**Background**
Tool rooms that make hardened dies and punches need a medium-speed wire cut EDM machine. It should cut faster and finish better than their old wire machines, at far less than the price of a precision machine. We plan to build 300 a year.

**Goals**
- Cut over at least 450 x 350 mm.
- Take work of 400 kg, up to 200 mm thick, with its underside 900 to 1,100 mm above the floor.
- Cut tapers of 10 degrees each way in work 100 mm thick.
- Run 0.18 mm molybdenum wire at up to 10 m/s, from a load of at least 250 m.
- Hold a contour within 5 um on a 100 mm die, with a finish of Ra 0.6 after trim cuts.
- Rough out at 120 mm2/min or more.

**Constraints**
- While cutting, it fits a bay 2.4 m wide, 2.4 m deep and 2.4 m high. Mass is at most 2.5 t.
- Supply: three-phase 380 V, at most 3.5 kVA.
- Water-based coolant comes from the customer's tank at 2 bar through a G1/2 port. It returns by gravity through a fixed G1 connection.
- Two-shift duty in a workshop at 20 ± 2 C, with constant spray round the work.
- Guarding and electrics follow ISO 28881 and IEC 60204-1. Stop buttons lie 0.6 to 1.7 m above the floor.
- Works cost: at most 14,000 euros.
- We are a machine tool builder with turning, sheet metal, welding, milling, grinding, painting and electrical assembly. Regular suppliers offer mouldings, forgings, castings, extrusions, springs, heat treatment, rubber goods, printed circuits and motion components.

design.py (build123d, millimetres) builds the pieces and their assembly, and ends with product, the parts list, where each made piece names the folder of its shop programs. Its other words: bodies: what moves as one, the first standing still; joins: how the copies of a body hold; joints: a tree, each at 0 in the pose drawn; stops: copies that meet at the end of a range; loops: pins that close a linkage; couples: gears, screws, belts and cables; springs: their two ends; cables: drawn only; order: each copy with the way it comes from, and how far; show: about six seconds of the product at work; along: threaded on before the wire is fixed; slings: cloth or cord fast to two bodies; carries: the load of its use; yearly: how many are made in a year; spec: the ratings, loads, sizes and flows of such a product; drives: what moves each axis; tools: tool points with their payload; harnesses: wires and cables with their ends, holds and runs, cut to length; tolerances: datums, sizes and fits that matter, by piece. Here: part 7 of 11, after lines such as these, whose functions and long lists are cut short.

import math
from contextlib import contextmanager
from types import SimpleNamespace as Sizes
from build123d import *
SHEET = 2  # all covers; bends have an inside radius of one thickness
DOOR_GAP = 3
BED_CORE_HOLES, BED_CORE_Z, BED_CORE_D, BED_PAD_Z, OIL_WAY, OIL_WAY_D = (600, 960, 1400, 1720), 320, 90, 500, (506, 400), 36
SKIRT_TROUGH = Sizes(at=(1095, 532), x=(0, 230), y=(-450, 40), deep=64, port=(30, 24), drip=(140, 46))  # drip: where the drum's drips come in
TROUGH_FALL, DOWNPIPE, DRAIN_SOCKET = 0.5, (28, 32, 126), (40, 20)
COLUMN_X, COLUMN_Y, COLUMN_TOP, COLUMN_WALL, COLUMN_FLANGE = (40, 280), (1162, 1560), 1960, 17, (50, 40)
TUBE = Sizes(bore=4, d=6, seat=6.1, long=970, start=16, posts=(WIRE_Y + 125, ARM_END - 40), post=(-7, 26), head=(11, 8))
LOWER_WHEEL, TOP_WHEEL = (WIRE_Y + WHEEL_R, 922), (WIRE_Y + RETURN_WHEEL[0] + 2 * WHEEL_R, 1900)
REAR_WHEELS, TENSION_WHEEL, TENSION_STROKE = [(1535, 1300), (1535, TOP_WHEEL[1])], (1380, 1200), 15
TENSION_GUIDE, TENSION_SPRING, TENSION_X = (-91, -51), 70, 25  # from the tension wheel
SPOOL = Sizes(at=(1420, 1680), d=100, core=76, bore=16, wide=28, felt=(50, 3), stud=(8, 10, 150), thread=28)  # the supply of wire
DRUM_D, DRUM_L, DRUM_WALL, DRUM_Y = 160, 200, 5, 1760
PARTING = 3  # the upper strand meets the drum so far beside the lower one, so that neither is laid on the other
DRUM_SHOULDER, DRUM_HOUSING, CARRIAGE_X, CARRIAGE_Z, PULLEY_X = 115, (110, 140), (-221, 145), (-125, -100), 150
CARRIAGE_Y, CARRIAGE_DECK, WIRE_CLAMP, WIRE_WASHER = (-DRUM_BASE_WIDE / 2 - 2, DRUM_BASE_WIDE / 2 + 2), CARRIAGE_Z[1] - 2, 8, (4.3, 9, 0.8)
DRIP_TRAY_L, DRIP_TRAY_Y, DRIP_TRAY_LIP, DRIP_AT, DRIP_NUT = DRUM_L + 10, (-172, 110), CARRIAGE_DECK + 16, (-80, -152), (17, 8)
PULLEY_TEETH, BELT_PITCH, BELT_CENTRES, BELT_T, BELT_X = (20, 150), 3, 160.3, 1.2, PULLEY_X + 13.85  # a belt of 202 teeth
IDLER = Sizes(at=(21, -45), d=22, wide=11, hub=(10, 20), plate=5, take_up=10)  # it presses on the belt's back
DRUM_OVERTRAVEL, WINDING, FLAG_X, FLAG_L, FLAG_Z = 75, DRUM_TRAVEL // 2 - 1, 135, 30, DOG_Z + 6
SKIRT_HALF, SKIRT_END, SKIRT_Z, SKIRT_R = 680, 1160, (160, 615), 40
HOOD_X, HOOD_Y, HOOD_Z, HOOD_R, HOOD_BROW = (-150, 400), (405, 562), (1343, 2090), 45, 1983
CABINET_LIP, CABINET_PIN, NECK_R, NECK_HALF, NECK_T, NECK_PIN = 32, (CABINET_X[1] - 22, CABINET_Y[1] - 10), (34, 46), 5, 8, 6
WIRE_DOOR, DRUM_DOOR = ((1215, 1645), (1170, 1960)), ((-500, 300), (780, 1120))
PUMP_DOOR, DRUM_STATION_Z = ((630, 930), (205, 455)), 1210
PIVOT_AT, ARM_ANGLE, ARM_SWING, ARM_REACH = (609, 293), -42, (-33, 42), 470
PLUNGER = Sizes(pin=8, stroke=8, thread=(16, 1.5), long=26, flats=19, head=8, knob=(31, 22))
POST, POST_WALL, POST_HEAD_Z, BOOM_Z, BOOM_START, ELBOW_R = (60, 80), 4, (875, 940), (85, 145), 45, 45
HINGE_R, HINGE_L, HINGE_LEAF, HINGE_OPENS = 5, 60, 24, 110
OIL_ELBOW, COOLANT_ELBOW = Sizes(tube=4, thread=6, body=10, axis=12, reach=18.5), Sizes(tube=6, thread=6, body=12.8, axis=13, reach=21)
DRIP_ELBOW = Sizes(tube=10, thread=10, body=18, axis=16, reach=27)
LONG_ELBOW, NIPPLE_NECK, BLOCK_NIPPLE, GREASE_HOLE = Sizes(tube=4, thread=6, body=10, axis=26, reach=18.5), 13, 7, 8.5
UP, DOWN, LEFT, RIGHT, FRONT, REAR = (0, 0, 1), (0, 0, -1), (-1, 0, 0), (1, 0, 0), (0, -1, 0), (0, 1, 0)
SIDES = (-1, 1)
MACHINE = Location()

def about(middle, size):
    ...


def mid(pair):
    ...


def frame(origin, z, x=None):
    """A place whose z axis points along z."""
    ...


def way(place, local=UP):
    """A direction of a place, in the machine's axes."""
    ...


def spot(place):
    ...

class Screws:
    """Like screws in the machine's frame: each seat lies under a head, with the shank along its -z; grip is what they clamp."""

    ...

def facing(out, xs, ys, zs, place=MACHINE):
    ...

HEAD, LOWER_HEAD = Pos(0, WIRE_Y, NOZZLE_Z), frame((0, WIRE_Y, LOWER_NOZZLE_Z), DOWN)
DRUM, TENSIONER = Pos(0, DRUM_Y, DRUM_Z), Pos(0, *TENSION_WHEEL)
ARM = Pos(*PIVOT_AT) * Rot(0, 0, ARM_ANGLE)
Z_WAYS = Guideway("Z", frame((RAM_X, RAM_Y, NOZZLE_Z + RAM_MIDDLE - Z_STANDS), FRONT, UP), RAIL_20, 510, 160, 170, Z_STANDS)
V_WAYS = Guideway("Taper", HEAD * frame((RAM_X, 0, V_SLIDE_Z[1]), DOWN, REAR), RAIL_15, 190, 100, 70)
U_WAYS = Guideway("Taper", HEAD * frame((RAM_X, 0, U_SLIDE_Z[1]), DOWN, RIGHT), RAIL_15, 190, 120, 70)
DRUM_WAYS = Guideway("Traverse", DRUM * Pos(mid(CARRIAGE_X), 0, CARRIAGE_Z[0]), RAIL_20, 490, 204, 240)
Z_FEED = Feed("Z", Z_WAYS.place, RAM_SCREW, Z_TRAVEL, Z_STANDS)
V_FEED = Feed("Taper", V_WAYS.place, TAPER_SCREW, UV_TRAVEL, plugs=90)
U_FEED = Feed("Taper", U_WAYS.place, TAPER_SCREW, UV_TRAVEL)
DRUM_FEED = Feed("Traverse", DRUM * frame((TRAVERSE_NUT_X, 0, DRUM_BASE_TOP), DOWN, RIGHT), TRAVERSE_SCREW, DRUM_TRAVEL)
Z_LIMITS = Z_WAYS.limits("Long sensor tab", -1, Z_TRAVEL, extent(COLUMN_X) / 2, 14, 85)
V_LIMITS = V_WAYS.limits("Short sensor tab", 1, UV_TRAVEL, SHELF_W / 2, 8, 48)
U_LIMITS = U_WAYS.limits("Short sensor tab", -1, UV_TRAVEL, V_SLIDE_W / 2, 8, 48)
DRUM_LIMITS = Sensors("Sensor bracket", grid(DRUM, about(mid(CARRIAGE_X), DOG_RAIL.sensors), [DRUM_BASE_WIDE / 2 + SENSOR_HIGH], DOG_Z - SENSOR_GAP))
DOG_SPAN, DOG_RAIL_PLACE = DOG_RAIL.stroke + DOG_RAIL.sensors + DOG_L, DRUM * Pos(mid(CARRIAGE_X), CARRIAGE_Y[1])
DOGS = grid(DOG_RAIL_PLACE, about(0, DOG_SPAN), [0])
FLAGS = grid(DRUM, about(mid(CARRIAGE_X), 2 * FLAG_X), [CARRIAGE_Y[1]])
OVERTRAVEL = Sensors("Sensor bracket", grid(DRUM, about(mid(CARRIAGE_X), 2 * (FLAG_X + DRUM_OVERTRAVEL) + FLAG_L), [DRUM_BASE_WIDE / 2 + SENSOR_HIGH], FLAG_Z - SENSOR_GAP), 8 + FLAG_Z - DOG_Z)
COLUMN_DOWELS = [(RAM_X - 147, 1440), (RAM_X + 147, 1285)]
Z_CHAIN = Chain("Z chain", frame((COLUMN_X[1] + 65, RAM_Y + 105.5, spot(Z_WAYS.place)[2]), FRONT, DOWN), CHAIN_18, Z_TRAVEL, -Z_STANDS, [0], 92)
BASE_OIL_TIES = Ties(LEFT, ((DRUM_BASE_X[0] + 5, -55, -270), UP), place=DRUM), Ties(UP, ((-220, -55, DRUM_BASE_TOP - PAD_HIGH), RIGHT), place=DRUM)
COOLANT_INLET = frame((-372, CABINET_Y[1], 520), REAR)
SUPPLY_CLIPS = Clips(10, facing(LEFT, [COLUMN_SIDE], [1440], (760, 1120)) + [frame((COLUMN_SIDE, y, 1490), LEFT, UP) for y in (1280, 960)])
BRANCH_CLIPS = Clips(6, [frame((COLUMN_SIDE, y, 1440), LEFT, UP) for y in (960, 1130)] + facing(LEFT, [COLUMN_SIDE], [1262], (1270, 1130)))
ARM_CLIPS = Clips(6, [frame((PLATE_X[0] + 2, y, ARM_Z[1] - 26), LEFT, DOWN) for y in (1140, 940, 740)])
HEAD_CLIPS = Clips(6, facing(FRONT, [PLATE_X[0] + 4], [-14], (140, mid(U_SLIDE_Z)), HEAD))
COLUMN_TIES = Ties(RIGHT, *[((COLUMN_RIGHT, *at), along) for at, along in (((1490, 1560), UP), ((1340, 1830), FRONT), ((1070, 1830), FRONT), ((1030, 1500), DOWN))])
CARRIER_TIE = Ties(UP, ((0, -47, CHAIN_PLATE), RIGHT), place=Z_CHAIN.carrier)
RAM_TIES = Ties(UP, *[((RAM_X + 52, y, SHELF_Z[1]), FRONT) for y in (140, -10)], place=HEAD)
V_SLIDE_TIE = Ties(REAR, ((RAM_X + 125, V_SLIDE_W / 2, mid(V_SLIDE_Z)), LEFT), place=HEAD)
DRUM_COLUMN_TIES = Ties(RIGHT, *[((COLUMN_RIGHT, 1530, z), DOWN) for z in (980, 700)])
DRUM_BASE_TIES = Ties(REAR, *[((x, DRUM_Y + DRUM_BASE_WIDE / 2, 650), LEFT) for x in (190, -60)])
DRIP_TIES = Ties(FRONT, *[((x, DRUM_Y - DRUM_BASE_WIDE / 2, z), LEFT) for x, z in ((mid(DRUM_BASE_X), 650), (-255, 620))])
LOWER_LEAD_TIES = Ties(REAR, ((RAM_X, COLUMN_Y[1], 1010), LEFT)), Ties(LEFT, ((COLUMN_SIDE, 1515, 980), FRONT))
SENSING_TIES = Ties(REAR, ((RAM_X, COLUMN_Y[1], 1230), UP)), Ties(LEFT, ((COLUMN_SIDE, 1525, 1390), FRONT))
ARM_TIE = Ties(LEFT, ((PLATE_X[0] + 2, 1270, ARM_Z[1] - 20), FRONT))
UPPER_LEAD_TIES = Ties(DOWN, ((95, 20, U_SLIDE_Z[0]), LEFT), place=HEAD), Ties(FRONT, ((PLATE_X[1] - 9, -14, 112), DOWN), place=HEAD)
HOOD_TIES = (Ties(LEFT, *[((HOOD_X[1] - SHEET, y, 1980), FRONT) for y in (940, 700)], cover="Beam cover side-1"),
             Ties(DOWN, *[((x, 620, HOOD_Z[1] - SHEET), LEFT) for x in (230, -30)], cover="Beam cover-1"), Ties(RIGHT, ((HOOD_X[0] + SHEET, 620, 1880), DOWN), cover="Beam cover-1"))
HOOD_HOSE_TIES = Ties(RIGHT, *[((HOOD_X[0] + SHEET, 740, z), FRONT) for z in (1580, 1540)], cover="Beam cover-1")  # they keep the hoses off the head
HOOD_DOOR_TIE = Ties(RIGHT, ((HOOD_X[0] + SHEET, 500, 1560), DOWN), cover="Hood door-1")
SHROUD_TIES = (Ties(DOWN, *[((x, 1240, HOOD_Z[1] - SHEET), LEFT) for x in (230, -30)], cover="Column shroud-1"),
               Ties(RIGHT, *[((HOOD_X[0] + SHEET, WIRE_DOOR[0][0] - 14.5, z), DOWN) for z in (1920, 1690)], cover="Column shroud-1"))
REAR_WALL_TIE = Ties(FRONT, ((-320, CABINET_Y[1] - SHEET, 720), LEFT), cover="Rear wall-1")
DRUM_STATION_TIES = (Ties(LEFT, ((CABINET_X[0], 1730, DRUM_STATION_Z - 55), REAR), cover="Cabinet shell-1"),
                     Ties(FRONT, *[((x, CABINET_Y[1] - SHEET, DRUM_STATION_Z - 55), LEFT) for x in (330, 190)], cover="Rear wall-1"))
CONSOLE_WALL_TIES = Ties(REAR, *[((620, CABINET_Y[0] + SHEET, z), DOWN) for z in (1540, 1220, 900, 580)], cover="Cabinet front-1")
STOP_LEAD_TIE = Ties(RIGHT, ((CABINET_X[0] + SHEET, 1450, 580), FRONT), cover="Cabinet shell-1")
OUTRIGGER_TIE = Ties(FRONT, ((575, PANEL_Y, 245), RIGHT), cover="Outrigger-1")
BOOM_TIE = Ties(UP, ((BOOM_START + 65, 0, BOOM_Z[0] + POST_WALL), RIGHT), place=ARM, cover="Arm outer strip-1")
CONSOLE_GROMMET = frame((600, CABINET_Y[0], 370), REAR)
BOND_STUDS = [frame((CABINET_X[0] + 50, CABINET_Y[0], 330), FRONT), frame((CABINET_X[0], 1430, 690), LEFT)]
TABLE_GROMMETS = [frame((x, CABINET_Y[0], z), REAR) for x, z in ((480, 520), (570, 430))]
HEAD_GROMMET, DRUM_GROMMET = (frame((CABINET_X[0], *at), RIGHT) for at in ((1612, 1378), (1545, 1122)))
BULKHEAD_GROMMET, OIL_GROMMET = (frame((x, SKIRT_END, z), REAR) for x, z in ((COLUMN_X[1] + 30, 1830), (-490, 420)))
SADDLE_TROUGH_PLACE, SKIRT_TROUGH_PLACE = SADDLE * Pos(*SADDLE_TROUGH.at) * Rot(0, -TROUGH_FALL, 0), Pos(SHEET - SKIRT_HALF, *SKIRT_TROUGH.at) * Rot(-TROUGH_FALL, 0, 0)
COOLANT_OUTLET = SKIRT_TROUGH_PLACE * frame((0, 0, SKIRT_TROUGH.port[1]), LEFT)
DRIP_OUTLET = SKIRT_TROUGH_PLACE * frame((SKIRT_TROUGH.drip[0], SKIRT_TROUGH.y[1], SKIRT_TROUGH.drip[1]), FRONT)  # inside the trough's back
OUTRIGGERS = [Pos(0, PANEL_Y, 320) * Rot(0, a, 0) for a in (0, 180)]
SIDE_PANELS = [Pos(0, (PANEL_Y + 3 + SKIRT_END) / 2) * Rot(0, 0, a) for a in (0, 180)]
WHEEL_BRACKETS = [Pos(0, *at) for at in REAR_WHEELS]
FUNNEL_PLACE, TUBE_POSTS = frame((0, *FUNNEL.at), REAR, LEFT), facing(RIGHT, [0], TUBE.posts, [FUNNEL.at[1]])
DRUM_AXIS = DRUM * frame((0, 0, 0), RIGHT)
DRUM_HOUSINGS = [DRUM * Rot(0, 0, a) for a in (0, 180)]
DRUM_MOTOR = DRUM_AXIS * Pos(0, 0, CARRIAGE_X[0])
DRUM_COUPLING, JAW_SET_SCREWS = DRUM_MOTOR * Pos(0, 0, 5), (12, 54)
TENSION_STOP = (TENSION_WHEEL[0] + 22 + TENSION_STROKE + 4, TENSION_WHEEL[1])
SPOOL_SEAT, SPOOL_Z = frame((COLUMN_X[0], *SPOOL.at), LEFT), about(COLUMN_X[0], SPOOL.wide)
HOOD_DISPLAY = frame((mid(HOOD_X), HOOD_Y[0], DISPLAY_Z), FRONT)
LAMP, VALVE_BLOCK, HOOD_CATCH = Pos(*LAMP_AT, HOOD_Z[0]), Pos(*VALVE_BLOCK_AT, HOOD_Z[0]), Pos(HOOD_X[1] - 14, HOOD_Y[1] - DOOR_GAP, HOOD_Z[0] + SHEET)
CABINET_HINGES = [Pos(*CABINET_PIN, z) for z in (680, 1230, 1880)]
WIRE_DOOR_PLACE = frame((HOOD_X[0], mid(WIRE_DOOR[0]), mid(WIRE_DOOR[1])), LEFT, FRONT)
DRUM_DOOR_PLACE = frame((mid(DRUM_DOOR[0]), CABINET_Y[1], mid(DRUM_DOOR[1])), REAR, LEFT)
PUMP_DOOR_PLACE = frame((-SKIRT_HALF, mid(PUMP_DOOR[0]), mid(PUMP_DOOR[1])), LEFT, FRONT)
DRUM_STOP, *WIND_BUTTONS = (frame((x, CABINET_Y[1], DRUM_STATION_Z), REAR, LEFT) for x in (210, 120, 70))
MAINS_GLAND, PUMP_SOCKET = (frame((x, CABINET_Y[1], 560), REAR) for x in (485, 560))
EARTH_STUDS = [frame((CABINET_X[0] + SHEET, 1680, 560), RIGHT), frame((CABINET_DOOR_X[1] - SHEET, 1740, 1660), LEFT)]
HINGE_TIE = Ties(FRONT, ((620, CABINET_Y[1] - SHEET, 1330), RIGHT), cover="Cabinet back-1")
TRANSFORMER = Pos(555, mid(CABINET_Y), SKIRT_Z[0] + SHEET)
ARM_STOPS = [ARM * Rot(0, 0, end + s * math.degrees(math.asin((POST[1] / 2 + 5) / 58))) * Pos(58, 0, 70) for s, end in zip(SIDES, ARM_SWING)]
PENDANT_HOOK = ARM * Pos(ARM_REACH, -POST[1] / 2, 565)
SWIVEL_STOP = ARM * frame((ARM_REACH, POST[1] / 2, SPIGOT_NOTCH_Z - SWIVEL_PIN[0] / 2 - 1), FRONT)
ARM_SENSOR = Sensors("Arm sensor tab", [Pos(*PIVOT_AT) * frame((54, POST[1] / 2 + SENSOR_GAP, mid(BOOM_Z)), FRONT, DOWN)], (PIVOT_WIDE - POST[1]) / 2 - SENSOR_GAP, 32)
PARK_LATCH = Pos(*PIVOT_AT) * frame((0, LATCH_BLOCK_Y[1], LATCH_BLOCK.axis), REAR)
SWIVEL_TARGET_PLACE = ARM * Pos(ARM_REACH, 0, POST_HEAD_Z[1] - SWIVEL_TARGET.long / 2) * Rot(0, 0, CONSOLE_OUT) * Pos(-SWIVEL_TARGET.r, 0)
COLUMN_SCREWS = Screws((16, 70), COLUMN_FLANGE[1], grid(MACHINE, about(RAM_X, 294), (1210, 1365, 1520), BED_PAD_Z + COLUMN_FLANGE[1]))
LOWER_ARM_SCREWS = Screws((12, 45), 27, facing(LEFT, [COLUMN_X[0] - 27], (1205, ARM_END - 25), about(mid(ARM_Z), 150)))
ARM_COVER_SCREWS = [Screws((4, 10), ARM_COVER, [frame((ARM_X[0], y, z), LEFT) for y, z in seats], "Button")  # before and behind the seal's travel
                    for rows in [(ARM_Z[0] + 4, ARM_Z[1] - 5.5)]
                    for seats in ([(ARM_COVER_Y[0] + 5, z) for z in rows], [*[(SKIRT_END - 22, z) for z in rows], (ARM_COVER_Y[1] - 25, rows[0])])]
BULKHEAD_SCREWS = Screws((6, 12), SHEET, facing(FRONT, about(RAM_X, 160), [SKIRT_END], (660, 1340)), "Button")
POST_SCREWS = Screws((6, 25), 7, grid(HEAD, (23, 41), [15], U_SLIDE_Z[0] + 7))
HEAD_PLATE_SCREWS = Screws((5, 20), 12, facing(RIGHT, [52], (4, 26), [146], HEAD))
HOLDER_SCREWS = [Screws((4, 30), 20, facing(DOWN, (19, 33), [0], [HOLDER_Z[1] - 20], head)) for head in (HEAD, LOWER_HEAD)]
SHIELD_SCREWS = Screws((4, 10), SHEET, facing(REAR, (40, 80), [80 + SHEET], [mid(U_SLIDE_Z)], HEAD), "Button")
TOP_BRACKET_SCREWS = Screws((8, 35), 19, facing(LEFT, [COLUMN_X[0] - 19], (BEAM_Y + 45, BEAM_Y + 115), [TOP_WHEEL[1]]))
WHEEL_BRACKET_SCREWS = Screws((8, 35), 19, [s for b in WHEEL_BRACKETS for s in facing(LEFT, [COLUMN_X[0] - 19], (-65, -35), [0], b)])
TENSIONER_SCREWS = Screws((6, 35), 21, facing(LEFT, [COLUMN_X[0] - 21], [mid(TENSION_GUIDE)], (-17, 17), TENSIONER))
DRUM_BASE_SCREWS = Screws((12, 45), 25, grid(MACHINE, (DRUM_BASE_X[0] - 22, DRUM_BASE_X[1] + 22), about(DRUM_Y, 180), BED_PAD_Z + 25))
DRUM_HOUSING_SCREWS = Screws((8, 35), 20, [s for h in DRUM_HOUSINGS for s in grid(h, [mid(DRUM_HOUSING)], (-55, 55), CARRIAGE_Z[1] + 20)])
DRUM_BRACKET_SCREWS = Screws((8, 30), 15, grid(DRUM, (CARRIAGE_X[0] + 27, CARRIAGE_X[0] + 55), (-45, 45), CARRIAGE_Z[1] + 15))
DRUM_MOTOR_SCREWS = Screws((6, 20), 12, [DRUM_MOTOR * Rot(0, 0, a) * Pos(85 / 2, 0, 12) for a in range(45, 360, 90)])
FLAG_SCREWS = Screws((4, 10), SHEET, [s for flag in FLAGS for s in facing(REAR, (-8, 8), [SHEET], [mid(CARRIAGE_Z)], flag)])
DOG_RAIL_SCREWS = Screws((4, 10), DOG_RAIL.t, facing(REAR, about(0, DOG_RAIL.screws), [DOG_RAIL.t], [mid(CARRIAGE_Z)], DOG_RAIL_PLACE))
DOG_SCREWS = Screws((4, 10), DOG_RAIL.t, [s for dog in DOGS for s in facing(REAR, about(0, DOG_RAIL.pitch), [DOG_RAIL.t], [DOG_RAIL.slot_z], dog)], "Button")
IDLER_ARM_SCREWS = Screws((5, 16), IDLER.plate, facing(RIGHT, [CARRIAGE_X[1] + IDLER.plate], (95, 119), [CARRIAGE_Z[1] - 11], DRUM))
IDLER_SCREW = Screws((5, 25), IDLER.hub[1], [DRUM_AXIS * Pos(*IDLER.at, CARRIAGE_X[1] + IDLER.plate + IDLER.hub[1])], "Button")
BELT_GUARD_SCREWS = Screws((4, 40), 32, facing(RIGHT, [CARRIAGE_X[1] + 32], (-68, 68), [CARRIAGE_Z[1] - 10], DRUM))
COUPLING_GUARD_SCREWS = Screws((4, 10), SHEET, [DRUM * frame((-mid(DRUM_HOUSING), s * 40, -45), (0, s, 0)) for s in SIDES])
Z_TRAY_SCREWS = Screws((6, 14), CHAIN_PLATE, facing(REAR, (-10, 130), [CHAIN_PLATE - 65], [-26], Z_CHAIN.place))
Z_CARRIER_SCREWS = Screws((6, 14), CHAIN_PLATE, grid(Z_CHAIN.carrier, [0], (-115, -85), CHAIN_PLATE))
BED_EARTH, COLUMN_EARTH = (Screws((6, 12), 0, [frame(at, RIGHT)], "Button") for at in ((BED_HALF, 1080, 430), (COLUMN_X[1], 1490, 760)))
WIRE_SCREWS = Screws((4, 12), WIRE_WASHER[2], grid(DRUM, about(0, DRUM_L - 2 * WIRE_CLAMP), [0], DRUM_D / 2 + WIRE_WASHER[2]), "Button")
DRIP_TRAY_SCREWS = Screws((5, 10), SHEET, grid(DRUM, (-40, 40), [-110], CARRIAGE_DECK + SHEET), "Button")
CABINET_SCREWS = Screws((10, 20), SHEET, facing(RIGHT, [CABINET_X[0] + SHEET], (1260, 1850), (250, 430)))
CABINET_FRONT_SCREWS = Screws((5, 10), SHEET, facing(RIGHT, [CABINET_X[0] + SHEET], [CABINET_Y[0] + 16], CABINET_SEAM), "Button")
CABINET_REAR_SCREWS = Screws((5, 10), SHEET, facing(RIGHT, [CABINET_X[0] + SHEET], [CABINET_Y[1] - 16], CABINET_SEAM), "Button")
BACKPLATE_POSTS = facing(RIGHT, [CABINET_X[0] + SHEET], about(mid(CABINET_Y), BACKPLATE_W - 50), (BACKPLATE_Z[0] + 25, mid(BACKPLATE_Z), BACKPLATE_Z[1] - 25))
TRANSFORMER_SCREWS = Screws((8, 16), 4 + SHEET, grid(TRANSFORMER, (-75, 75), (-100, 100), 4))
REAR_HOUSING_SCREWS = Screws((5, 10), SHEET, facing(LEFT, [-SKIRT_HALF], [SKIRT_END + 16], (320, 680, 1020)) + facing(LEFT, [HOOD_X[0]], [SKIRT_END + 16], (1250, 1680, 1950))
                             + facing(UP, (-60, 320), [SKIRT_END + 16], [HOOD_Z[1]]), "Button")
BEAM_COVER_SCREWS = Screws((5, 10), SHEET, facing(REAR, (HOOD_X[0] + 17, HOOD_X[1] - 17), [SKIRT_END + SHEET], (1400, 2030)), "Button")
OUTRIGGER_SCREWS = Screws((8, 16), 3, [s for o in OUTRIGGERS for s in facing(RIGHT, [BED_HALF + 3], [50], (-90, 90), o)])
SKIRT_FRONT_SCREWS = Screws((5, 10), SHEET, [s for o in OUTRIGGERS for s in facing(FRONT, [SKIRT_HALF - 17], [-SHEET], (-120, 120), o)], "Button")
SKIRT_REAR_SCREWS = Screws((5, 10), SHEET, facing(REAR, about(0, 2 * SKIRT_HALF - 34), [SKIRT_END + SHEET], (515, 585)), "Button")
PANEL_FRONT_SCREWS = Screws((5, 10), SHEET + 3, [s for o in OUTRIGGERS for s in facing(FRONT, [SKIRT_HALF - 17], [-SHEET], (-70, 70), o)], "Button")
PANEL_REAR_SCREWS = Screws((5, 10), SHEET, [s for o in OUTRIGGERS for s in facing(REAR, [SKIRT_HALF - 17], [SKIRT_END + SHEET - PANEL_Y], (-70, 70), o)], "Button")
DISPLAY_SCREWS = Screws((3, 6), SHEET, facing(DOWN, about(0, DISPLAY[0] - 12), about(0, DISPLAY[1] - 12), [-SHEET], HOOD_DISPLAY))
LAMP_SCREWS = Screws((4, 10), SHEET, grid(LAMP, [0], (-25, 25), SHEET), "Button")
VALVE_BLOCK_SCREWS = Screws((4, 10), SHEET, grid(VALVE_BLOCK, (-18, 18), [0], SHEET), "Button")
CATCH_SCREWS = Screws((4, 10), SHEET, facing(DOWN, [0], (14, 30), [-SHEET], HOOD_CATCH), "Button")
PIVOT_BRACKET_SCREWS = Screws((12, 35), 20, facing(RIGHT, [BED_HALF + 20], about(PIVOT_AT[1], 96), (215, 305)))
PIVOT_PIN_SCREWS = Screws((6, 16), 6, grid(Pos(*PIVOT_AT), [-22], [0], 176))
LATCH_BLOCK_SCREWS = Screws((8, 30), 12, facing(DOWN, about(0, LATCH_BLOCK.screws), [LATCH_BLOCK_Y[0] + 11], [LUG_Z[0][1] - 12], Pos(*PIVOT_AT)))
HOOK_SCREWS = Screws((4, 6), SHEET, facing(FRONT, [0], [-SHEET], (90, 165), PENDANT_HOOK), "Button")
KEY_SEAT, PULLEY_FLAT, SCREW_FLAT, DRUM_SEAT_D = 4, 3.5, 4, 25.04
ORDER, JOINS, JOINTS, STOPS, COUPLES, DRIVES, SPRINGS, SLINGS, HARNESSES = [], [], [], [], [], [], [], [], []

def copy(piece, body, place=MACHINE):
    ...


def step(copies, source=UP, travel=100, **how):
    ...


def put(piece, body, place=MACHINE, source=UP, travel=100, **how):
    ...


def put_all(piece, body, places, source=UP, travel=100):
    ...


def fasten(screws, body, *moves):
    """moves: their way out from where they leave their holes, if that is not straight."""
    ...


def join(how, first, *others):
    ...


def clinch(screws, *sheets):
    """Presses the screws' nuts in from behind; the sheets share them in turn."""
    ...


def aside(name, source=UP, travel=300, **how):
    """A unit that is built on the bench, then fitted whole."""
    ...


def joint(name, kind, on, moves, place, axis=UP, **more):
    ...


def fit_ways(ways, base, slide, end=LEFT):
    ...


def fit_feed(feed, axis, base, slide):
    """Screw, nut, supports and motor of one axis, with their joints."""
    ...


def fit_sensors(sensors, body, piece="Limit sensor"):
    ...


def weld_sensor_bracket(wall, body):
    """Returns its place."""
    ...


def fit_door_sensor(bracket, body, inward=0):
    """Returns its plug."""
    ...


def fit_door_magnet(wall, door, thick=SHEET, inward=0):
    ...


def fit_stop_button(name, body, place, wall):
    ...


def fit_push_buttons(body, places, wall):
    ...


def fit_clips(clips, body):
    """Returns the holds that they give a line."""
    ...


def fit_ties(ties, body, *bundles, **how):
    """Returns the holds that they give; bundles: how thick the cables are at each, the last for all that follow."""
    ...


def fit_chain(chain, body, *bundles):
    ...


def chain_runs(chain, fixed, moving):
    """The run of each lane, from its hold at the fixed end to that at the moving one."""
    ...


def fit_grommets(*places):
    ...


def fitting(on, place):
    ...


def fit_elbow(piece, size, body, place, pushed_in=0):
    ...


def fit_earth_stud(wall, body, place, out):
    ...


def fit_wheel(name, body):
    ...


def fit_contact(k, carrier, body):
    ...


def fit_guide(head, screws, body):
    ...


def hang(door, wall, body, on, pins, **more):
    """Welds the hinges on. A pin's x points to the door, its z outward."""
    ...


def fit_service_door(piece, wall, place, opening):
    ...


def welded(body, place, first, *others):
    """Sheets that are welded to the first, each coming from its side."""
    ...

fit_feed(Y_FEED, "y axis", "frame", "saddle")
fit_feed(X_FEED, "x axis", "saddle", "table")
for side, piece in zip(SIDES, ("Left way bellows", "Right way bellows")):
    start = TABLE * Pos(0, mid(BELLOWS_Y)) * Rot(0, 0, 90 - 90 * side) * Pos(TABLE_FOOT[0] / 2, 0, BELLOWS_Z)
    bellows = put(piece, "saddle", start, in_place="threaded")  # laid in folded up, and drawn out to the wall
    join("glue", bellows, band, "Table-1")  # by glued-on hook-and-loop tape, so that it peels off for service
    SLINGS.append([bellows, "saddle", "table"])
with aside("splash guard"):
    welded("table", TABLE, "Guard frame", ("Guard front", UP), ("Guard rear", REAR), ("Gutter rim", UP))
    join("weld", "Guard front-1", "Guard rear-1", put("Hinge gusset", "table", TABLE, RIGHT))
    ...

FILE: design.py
# Column, lower arm and head
with aside("column", UP, 1200):
    put("Column", "frame")
    with aside("bulkhead", FRONT, 400):
        bulkhead = put("Bulkhead", "frame")
        clinch(REAR_HOUSING_SCREWS, bulkhead)
        clinch(CABINET_FRONT_SCREWS, bulkhead)
    fasten(BULKHEAD_SCREWS, "frame")
    fit_grommets(BULKHEAD_GROMMET, OIL_GROMMET)
    COLUMN_TIED, DRUM_COLUMN_TIED = fit_ties(COLUMN_TIES, "frame", 21, 21, 21, 4), fit_ties(DRUM_COLUMN_TIES, "frame", 13)
fasten(COLUMN_SCREWS, "frame")
join("press", "Bed-1", *put_all("Dowel 12x60", "frame", [Pos(*at, BED_PAD_Z - 24) for at in COLUMN_DOWELS], UP, 70))
BEFORE_COVER = {"after": "Wire wiper-1"}  # hose and lead are laid in the arm on the bench, and led on later

with aside("lower arm", REAR, 1400):
    put("Lower arm", "frame")
    fit_wheel("lower", "frame")
    ARM_HOLDS = [hold | BEFORE_COVER for hold in fit_clips(ARM_CLIPS, "frame")]
    ARM_TIED = fit_ties(ARM_TIE, "frame", 4) + [{"tie": hold["by"], "at": [hold["at"][0] - 7.5, *hold["at"][1:]], "along": FRONT, **BEFORE_COVER} for hold in ARM_HOLDS]
    posts = put_all("Tube post", "frame", TUBE_POSTS, LEFT, 60)
    join("glue", "Lower arm-1", *posts)
    join("glue", put("Threading tube", "frame", FUNNEL_PLACE * Pos(0, 0, TUBE.start), REAR, TUBE.long), *posts)
    join("press", "Threading tube-1", put("Threading funnel", "frame", FUNNEL_PLACE, FRONT, 25))
    fit_contact(1, "Lower arm-1", "frame")
    join("press", "Threading funnel-1", put("Wire wiper", "frame", FUNNEL_PLACE, UP, 20))
    put("Arm cover", "frame", MACHINE, LEFT)
    fasten(ARM_COVER_SCREWS[1], "frame")
fasten(LOWER_ARM_SCREWS, "frame")
fasten(ARM_COVER_SCREWS[0], "frame")
LOWER_LEAD_TIED, SENSING_TIED = fit_ties(LOWER_LEAD_TIES, "frame", 4), fit_ties(SENSING_TIES, "frame", 2.5)
LOWER_ELBOW = fit_guide(LOWER_HEAD, HOLDER_SCREWS[1], "frame")
fit_ways(Z_WAYS, "frame", "ram", RIGHT)
fit_feed(Z_FEED, "z axis", "frame", "ram")
fit_sensors(Z_LIMITS, "frame")
put("Z chain tray", "frame", Z_CHAIN.place, RIGHT)
fasten(Z_TRAY_SCREWS, "frame")
Z_CHAIN_TIED = fit_chain(Z_CHAIN, "frame", 12.5)
fasten(COLUMN_EARTH, "frame")
SUPPLY_HOLDS, BRANCH_HOLDS = fit_clips(SUPPLY_CLIPS, "frame"), fit_clips(BRANCH_CLIPS, "frame")
with aside("taper head", path=[[0, -10, 0], [0, 0, 1100]]):
    put("Ram", "ram", HEAD)
    put("Z chain carrier", "ram", Z_CHAIN.carrier, FRONT)
    fasten(Z_CARRIER_SCREWS, "ram")
    Z_CABLE_RUN, = chain_runs(Z_CHAIN, Z_CHAIN_TIED, fit_ties(Z_CHAIN.moving_ties, "ram", 12.5))
    for ways, feed, limits, axis, base, slide in ((V_WAYS, V_FEED, V_LIMITS, "v axis", "ram", "v slide"), (U_WAYS, U_FEED, U_LIMITS, "u axis", "v slide", "u slide")):
        fit_ways(ways, base, slide)
        fit_feed(feed, axis, base, slide)
        fit_sensors(limits, base)
        put(slide.capitalize(), slide, HEAD, DOWN)
        fasten(ways.block_screws, slide)
        fasten(feed.housing_screws, slide)
    RAM_TIED, V_SLIDE_TIED = fit_ties(CARRIER_TIE, "ram", 12.5) + fit_ties(RAM_TIES, "ram", 7, 4), fit_ties(V_SLIDE_TIE, "v slide", 9)
    put("Head post", "u slide", HEAD, DOWN)
    fasten(POST_SCREWS, "u slide")
    put("Head plate", "u slide", HEAD, DOWN)
    fasten(HEAD_PLATE_SCREWS, "u slide")
    fit_wheel("head", "u slide")
    fit_wheel("return", "u slide")
    fit_contact(0, "Head plate-1", "u slide")
    UPPER_ELBOW = fit_guide(HEAD, HOLDER_SCREWS[0], "u slide")
    HEAD_HOLDS, UPPER_LEAD_TIED = fit_clips(HEAD_CLIPS, "u slide"), fit_ties(UPPER_LEAD_TIES, "u slide", 4)
    put("Splash shield", "u slide", HEAD, REAR)
    fasten(SHIELD_SCREWS, "u slide")
fasten(Z_WAYS.block_screws, "ram")
fasten(Z_FEED.housing_screws, "ram")

# Wire path on the column
put("Top wheel arm", "frame", Pos(0, *TOP_WHEEL), LEFT)
fasten(TOP_BRACKET_SCREWS, "frame")
put_all("Wheel bracket", "frame", WHEEL_BRACKETS, LEFT)
fasten(WHEEL_BRACKET_SCREWS, "frame")
for name in ("top", "rear", "entry"):
    fit_wheel(name, "frame")
fit_contact(2, "Wheel bracket-1", "frame")
join("press", "Column-1", put("Dowel 8x40", "frame", frame((COLUMN_X[0] - 20, *TENSION_STOP), RIGHT), LEFT))
SPRING_SEAT = TENSIONER * frame((TENSION_X, TENSION_GUIDE[0], 0), FRONT)
with aside("tensioner", LEFT, 100):
    put("Tension guide", "frame", TENSIONER)
    join("press", put("Tension bolt", "tensioner", TENSIONER, REAR, 200), put("Tension head", "tensioner", TENSIONER, REAR, 30))
    put("Tension spring", "frame", SPRING_SEAT, FRONT, 150)
    put("Tension washer", "tensioner", SPRING_SEAT * Pos(0, 0, TENSION_SPRING), FRONT)
    for z in (2, 8.8):
        put("Nut M8", "tensioner", SPRING_SEAT * Pos(0, 0, TENSION_SPRING + z), FRONT)
    joint("tensioner", "slide", "frame", "tensioner", SPRING_SEAT, DOWN, range=about(0, 2 * TENSION_STROKE), holds_by="load")
    fit_wheel("tension", "tensioner")
fasten(TENSIONER_SCREWS, "frame")
STOPS.extend({"joint": "tensioner", "at": side * TENSION_STROKE, "between": ["Tension head-1", stop]} for side, stop in zip(SIDES, ("Tension guide-1", "Dowel 8x40-1")))
SPRINGS.append({"copy": "Tension spring-1", "from": ["frame", spot(SPRING_SEAT)], "to": ["tensioner", spot(SPRING_SEAT * Pos(0, 0, TENSION_SPRING))]})
put("Spool stud", "frame", SPOOL_SEAT, LEFT, 20)
put("Spool hub", "frame", SPOOL_SEAT, LEFT, SPOOL.stud[2])
drag = [put("Spool felt", "frame", SPOOL_SEAT * Pos(0, 0, SPOOL_Z[0] - SPOOL.felt[1]), LEFT, SPOOL.stud[2]), put("Wire spool", "spool", SPOOL_SEAT, LEFT, SPOOL.stud[2])]
for piece, z in (("Tension washer", 0), ("Tension spring", 2), ("Tension washer", 2 + TENSION_SPRING), ("Knurled nut", 4 + TENSION_SPRING)):
    put(piece, "frame", SPOOL_SEAT * Pos(0, 0, SPOOL_Z[1] + z), LEFT)
joint("spool", "hinge", "frame", "spool", SPOOL_SEAT * Pos(0, 0, mid(SPOOL_Z)), holds_by=drag)
SPRINGS.append({"copy": "Tension spring-2", **{end: ["frame", spot(SPOOL_SEAT * Pos(0, 0, SPOOL_Z[1] + 2 + z))] for end, z in (("from", 0), ("to", TENSION_SPRING))}})

# Wire drum
SMALL_PULLEY = DRUM_AXIS * Pos(0, 0, PULLEY_X)
LARGE_PULLEY = SMALL_PULLEY * Pos(0, -BELT_CENTRES)
with aside("drum unit", REAR, 500):
    put("Drum base", "frame", DRUM)
    BASE_OIL_HOLDS = fit_ties(BASE_OIL_TIES, "frame", OIL_ELBOW.tube)
    fit_ways(DRUM_WAYS, "frame", "drum carriage")
    with aside("drum carriage", UP, 150):
        put("Drum carriage", "drum carriage", DRUM)
        fit_feed(DRUM_FEED, "traverse", "drum carriage", "frame")
        TRAVERSE_ELBOW = fit_elbow("Long oil elbow", LONG_ELBOW, "frame", DRUM_FEED.port(LEFT))
    fasten(DRUM_WAYS.block_screws, "drum carriage")
    fasten(DRUM_FEED.housing_screws, "frame")
    with aside("drip tray", UP, 120):
        tray, outlet = put("Drip tray", "drum carriage", DRUM), DRUM * frame((*DRIP_AT, CARRIAGE_DECK), DOWN)
        cheeks = [put("Drip tray end", "drum carriage", DRUM * Pos(side * (DRIP_TRAY_L + SHEET) / 2, 0), (side, 0, 0)) for side in SIDES]
        join("weld", tray, *cheeks, put("Weld nut M10", "drum carriage", outlet, DOWN, 20))
        join("weld", put("Spray baffle", "drum carriage", DRUM, FRONT), *cheeks)
        DRIP_START = fit_elbow("Drip elbow", DRIP_ELBOW, "drum carriage", outlet * Pos(0, 0, DRIP_NUT[1]), DRIP_ELBOW.reach - DRIP_ELBOW.body / 2)
    fasten(DRIP_TRAY_SCREWS, "drum carriage")
    with aside("drum", UP, 100):
        shaft = put("Drum shaft", "drum", DRUM_AXIS)
        shell = put("Drum shell", "drum", DRUM_AXIS, RIGHT, 300)
        for side in SIDES:
            end, source = DRUM * frame((0, 0, 0), (side, 0, 0)), (side, 0, 0)
            flank = put("Drum end", "drum", DRUM * frame((side * DRUM_L / 2, 0, 0), source, UP), source, 150)
            join("press", flank, shaft)
            join("press", shell, flank)
            seat = end * Pos(0, 0, DRUM_SHOULDER)
            inner, outer = step([copy("Drum bearing inner ring", "drum", seat), copy("Drum bearing outer ring", "drum carriage", seat)], source)
            join("press", shaft, inner)
            join("press", put("Drum housing", "drum carriage", DRUM_HOUSINGS[side < 0], source), outer)
        put("Drum key", "drum", DRUM_MOTOR * Pos(0, 0, 58.5), UP, 20)
        put("Drum coupling", "drum", DRUM_COUPLING, LEFT)
    fasten(DRUM_HOUSING_SCREWS, "drum carriage")
    with aside("drum motor", LEFT, 150):
        put("Drum motor bracket", "drum carriage", DRUM)
        DRUM_DRIVE = step([copy("Drum motor", "drum carriage", DRUM_MOTOR), copy("Drum motor shaft", "drum", DRUM_MOTOR)], LEFT)
        fasten(DRUM_MOTOR_SCREWS, "drum carriage")
    fasten(DRUM_BRACKET_SCREWS, "drum carriage")
    put_all("Set screw M5x6", "drum", facing(REAR, [0], [15], JAW_SET_SCREWS, DRUM_COUPLING), UP, 15)
    put("Idler arm", "drum carriage", DRUM_AXIS, RIGHT)
    fasten(IDLER_ARM_SCREWS, "drum carriage")
    for piece, body, place, flat in (("Small pulley", "drum", SMALL_PULLEY, PULLEY_FLAT), ("Large pulley", "traverse screw", LARGE_PULLEY, SCREW_FLAT)):
        with aside(piece.lower(), RIGHT, 120):
            put(piece, body, place)
            put("Set screw M4x4", body, place * frame((0, flat + 4, 4), REAR), UP, 15)
    put("Timing belt", "drum carriage", DRUM_AXIS * Pos(0, 0, BELT_X), in_place="threaded")
    roller = DRUM_AXIS * Pos(*IDLER.at, BELT_X - IDLER.wide / 2)
    step([copy("Idler hub", "drum carriage", IDLER_SCREW.seats[0] * Pos(0, 0, -IDLER_SCREW.grip)), copy("Idler roller", "idler", roller)], RIGHT, 40)
    fasten(IDLER_SCREW, "drum carriage")
    joint("idler", "hinge", "drum carriage", "idler", roller)
    joint("drum", "hinge", "drum carriage", "drum", DRUM_AXIS, DOWN)
    COUPLES.append({"follows": "drum", "drive": "traverse screw", "between": ["Small pulley-1", "Large pulley-1"], "belt": "Timing belt-1"})
    put_all("Washer M4", "drum", [seat * Pos(0, 0, -WIRE_SCREWS.grip) for seat in WIRE_SCREWS.seats], UP, 10)
    fasten(WIRE_SCREWS, "drum")
    fit_sensors(DRUM_LIMITS, "frame")
    fit_sensors(OVERTRAVEL, "frame")
    DRUM_BASE_TIED, DRIP_TIED = fit_ties(DRUM_BASE_TIES, "frame", 7, 4), fit_ties(DRIP_TIES, "frame", DRIP_ELBOW.tube)
    with aside("dog rail", REAR, 100):
        put("Dog rail", "drum carriage", DOG_RAIL_PLACE)
        put_all("Reversing dog", "drum carriage", DOGS, FRONT)
        fasten(DOG_SCREWS, "drum carriage")
    fasten(DOG_RAIL_SCREWS, "drum carriage")
    put_all("Overtravel flag", "drum carriage", FLAGS, REAR)
    fasten(FLAG_SCREWS, "drum carriage")
    put_all("Spacer 30", "drum carriage", [seat * Pos(0, 0, -BELT_GUARD_SCREWS.grip) for seat in BELT_GUARD_SCREWS.seats], RIGHT)
    put("Belt guard", "drum carriage", DRUM_AXIS, RIGHT)
    fasten(BELT_GUARD_SCREWS, "drum carriage")
    put("Coupling guard", "drum carriage", DRUM, UP, 150)
    fasten(COUPLING_GUARD_SCREWS, "drum carriage")
fasten(DRUM_BASE_SCREWS, "frame")
join("linked", shell, *[put("Wire winding", "drum", DRUM_AXIS * Pos(0, 0, x), in_place="wound") for x in (-PARTING - WINDING, 0)])  # a band for each strand
lid = put("Spray lid", "drum carriage", DRUM, UP, 20)
for cheek in cheeks:
    join("rests", cheek, lid)
# The motor turns the drum, which runs the wire at 11.5 m/s; it is rated here at the traverse, which the belt gears to the drum
DRIVES.append({"joint": "traverse", "by": DRUM_DRIVE, "rated": 6000, "peak": 9000, "speed": 6.1, "brake": False})

# Console arm
with aside("console arm", RIGHT):
    bracket = put("Pivot bracket", "frame")
    stops = put_all("Dowel 10x40", "frame", ARM_STOPS, DOWN, 50)
    join("press", bracket, *stops)
    with aside("arm weldment", way(ARM, RIGHT), 200):
        hub = put("Arm hub", "console arm", ARM)
        strips = [put("Arm outer strip", "console arm", ARM, DOWN), put("Arm inner strip", "console arm", ARM, UP)]
        cheeks = [put("Arm cheek", "console arm", ARM * Pos(0, side * (POST[1] - POST_WALL) / 2), way(ARM, (0, side, 0))) for side in SIDES]
        post_head = put("Post head", "console arm", ARM)
        for cheek in cheeks:
            join("weld", cheek, hub, post_head, *strips)
        join("press", post_head, put("Dowel 10x24", "console arm", SWIVEL_STOP, way(SWIVEL_STOP, DOWN), 30), put("Dowel 6x24", "console arm", SWIVEL_TARGET_PLACE, UP, 30))
        BOOM_TIED = fit_ties(BOOM_TIE, "console arm", 17, path=[(0, 0, 5), [38 * v for v in way(ARM, LEFT)], (0, 0, 100)])
        for z, source in zip(BOOM_Z, (DOWN, UP)):
            join("press", hub, put("Pivot bush", "console arm", ARM * frame((0, 0, z), source), source))
    put("Pivot pin", "frame", Pos(*PIVOT_AT), UP, 150)
    fasten(PIVOT_PIN_SCREWS, "frame")
    put("Latch block", "frame", Pos(*PIVOT_AT), REAR, 40)
    fasten(LATCH_BLOCK_SCREWS, "frame")
    plunger = step([copy("Plunger body", "frame", PARK_LATCH), copy("Plunger pin", "park latch", PARK_LATCH)], REAR, 40)
    fit_sensors(ARM_SENSOR, "frame", "Park sensor")
    put("Pendant hook", "console arm", PENDANT_HOOK, way(ARM, FRONT))
    fasten(HOOK_SCREWS, "console arm")
fasten(PIVOT_BRACKET_SCREWS, "frame")
joint("console arm", "hinge", "frame", "console arm", ARM * Pos(0, 0, mid(BOOM_Z)), range=ARM_SWING,
      holds_by="hand")  # its pin is upright, and the friction in its two bushes keeps it where it is left
STOPS.extend({"joint": "console arm", "at": end, "between": [hub, stop]} for end, stop in zip(ARM_SWING, stops))
joint("park latch", "slide", "frame", "park latch", PARK_LATCH, DOWN, range=[0, PLUNGER.stroke], after={"console arm": ARM_SWING[1]}, holds_by=plunger)

# Hood
with aside("hood", FRONT, 900):
    welded("frame", MACHINE, "Beam cover", ("Beam cover side", RIGHT))
    bracket = weld_sensor_bracket("Beam cover side-1", "frame")
    clinch(BEAM_COVER_SCREWS, "Beam cover-1", "Beam cover side-1")
    put("Hood catch", "frame", HOOD_CATCH, FRONT, 60)
    fasten(CATCH_SCREWS, "frame")
    put("Valve block", "frame", VALVE_BLOCK, DOWN)
    fasten(VALVE_BLOCK_SCREWS, "frame", (0, 0, 30), (0, -150, 0))
    HOOD_SENSOR, HOOD_TIED = fit_door_sensor(bracket, "frame"), fit_ties(HOOD_TIES, "frame", 9)
    HOOD_HOLDS = fit_ties(HOOD_HOSE_TIES, "frame", 10, 6)
    with aside("hood door", FRONT):
        welded("hood door", MACHINE, "Hood door", ("Hood cap", REAR), ("Hood floor", DOWN))
        fit_door_magnet("Beam cover side-1", "Hood door")
        put("Work lamp", "hood door", LAMP, DOWN)
        fasten(LAMP_SCREWS, "hood door")
        step([copy("Display case", "hood door", HOOD_DISPLAY), copy("Display keypad", "hood door", HOOD_DISPLAY), copy("Display glass", "hood door", HOOD_DISPLAY * Pos(0, 42))], FRONT)
        fasten(DISPLAY_SCREWS, "hood door")
        HOOD_DOOR_TIED = fit_ties(HOOD_DOOR_TIE, "hood door", 9)
    hang("Hood door-1", "Beam cover-1", "hood door", "frame", [frame((HOOD_X[0] - HINGE_R, HOOD_Y[1] - DOOR_GAP / 2, z), LEFT, FRONT) for z in about(mid(HOOD_Z), 520)])
fasten(BEAM_COVER_SCREWS, "frame")

# Cabinet, skirt and rear housing
with aside("cabinet", RIGHT, 600):
    shell = put("Cabinet shell", "frame")
    join("weld", shell, *put_all("Backplate post", "frame", BACKPLATE_POSTS, RIGHT, 60), put("Cabinet front", "frame", MACHINE, FRONT), put("Cabinet back", "frame", MACHINE, REAR))
    fit_grommets(*TABLE_GROMMETS, CONSOLE_GROMMET)
    CONSOLE_WALL_TIED, STOP_LEAD_TIED = fit_ties(CONSOLE_WALL_TIES, "frame", 14, 14, 14, 17), fit_ties(STOP_LEAD_TIE, "frame", 6)
    fit_grommets(HEAD_GROMMET, DRUM_GROMMET)
    DRUM_STATION_TIED = fit_ties(DRUM_STATION_TIES[0], "frame", 8)
    put("Cable gland", "frame", MAINS_GLAND, REAR, 30)
    put("Pump socket", "frame", PUMP_SOCKET, REAR, 30)
    put_all("Gland nut", "frame", [place * Pos(0, 0, -SHEET - 5) for place in (MAINS_GLAND, PUMP_SOCKET)], FRONT, 20)
    BONDS = [fit_earth_stud(wall, "frame", place, UP) for wall, place in zip(("Cabinet front-1", shell), BOND_STUDS)]
    SHELL_EARTH, HINGE_TIED, NECKS = fit_earth_stud(shell, "frame", EARTH_STUDS[0], REAR), fit_ties(HINGE_TIE, "frame", 11), []
    for k, pin in enumerate(CABINET_HINGES):
        with aside(f"cabinet hinge {k + 1}", path=[[0, -60, 0], [100, 0, 0]]):
            dowel = put("Dowel 6x16", "frame", pin * Pos(0, 0, -8))
            NECKS.append(put("Swan neck", "cabinet door", pin, UP, 30))
            lugs = [put("Hinge lug", "frame", pin * Pos(0, 0, z), source, 30) for z, source in ((-NECK_T / 2 - 4, DOWN), (NECK_T / 2 + 0.3, UP))]
            join("press", dowel, *lugs)
            join("weld", "Cabinet back-1", *lugs)
fasten(CABINET_SCREWS, "frame", (40, 0, 0), (0, 0, 400), (500, 0, 0))
fasten(CABINET_FRONT_SCREWS, "frame", (60, 0, 0), (0, 150, 0), (500, 0, 0))
for place in OUTRIGGERS:
    put("Outrigger", "frame", place, way(place, RIGHT), 300)
fasten(OUTRIGGER_SCREWS, "frame")
OUTRIGGER_TIED = fit_ties(OUTRIGGER_TIE, "frame", 17)
with aside("skirt", FRONT, 1300):
    welded("frame", MACHINE, "Skirt front", ("Skirt chin", REAR), ("Right skirt band", RIGHT), ("Left skirt band", LEFT), ("Skirt top", UP))
    join("weld", "Skirt top-1", "Right skirt band-1", "Left skirt band-1")
    clinch(SKIRT_REAR_SCREWS, "Left skirt band-1", "Right skirt band-1")
    with aside("skirt trough", path=[(30, 0, 0), (0, 0, -450)]):
        trough = put("Skirt trough", "frame", SKIRT_TROUGH_PLACE)
        join("weld", trough, *[put(piece, "frame", SKIRT_TROUGH_PLACE * Pos(0, y + side * SHEET / 2), (0, side, 0))
                               for piece, side, y in zip(("Skirt trough end", "Skirt trough back"), SIDES, SKIRT_TROUGH.y)],
             put("Drain socket", "frame", COOLANT_OUTLET, LEFT))
    join("weld", "Left skirt band-1", trough)
    put("Drain spout", "frame", COOLANT_OUTLET * Pos(0, 0, DRAIN_SOCKET[1]), LEFT)
    union = put("Coolant union", "frame", DRIP_OUTLET, path=[[40 * v for v in way(DRIP_OUTLET)], (55, 0, 0), (0, 0, 400)])  # in through the skirt's open top
    DRIP_END = fitting(union, DRIP_OUTLET * frame((0, 0, -6), DOWN))
    put("Union nut", "frame", DRIP_OUTLET * Pos(0, 0, -SHEET - 6), way(DRIP_OUTLET, DOWN), 40)
fasten(SKIRT_FRONT_SCREWS, "frame")
PAST_BULKHEAD = [(0, 60, 0), (0, 0, 400), (400, 0, 0)]
fasten(SKIRT_REAR_SCREWS, "frame", *PAST_BULKHEAD)

for side, band, piece, panel in zip((1, -1), ("Right skirt band-1", "Left skirt band-1"), ("Side panel", "Pump panel"), SIDE_PANELS):
    join("glue", band, put("Light strip", "frame", Pos(side * (SKIRT_HALF - SHEET - 1.5), 0), DOWN, 80))
    with aside(("right" if side > 0 else "left") + " panel", (side, 0, 0), 100):
        sheet = put(piece, "frame", panel)
        for screws in (PANEL_FRONT_SCREWS, PANEL_REAR_SCREWS):
            clinch(Screws((screws.d, screws.long), screws.grip, [seat for seat in screws.seats if side * seat.position.X > 0]), sheet)
        if piece == "Pump panel":
            fit_service_door("Pump door", sheet, PUMP_DOOR_PLACE, PUMP_DOOR)
for seat in PANEL_FRONT_SCREWS.seats:
    x, _, z = spot(seat)
    put(PANEL_FRONT_SCREWS.name, "frame", seat, path=[(0, -20, 0), (0, 0, 100 - z), (math.copysign(300, x), 0, 0)])
fasten(PANEL_REAR_SCREWS, "frame", *PAST_BULKHEAD)
with aside("rear housing", REAR, 900):
    welded("frame", MACHINE, "Rear wall", ("Drum hood", FRONT), ("Column shroud", UP))
    join("weld", "Drum hood-1", "Column shroud-1")
    clinch(CABINET_REAR_SCREWS, "Rear wall-1")
    WIRE_DOOR_SENSOR, DRUM_DOOR_SENSOR = (fit_door_sensor(weld_sensor_bracket(wall, "frame"), "frame") for wall in ("Column shroud-1", "Rear wall-1"))
    SHROUD_TIED, REAR_WALL_TIED = fit_ties(SHROUD_TIES, "frame", 4), fit_ties(REAR_WALL_TIE, "frame", 4)
    fit_service_door("Wire door", "Column shroud-1", WIRE_DOOR_PLACE, WIRE_DOOR)
    fit_service_door("Drum door", "Rear wall-1", DRUM_DOOR_PLACE, DRUM_DOOR)
    fit_door_magnet("Column shroud-1", "Wire door")
    fit_door_magnet("Rear wall-1", "Drum door")
    fit_stop_button("drum stop button", "frame", DRUM_STOP, SHEET)
    fit_push_buttons("frame", WIND_BUTTONS, SHEET)
    DRUM_STATION_TIED += fit_ties(DRUM_STATION_TIES[1], "frame", 8)
    INLET = fitting(put("Coolant union", "frame", COOLANT_INLET, REAR), COOLANT_INLET * frame((0, 0, -6), DOWN))
    put("Union nut", "frame", COOLANT_INLET * Pos(0, 0, -SHEET - 6), FRONT, 40)
fasten(REAR_HOUSING_SCREWS, "frame")
fasten(CABINET_REAR_SCREWS, "frame", (0, -20, 0), (60, 0, 0), (0, -180, 0), (500, 0, 0))
put("Transformer", "frame", TRANSFORMER, path=[[0, 0, 400], [500, 0, 0]])
fasten(TRANSFORMER_SCREWS, "frame")
put_all("Nut M8", "frame", [seat * Pos(0, 0, -TRANSFORMER_SCREWS.grip - 6.8) for seat in TRANSFORMER_SCREWS.seats], DOWN, 20)
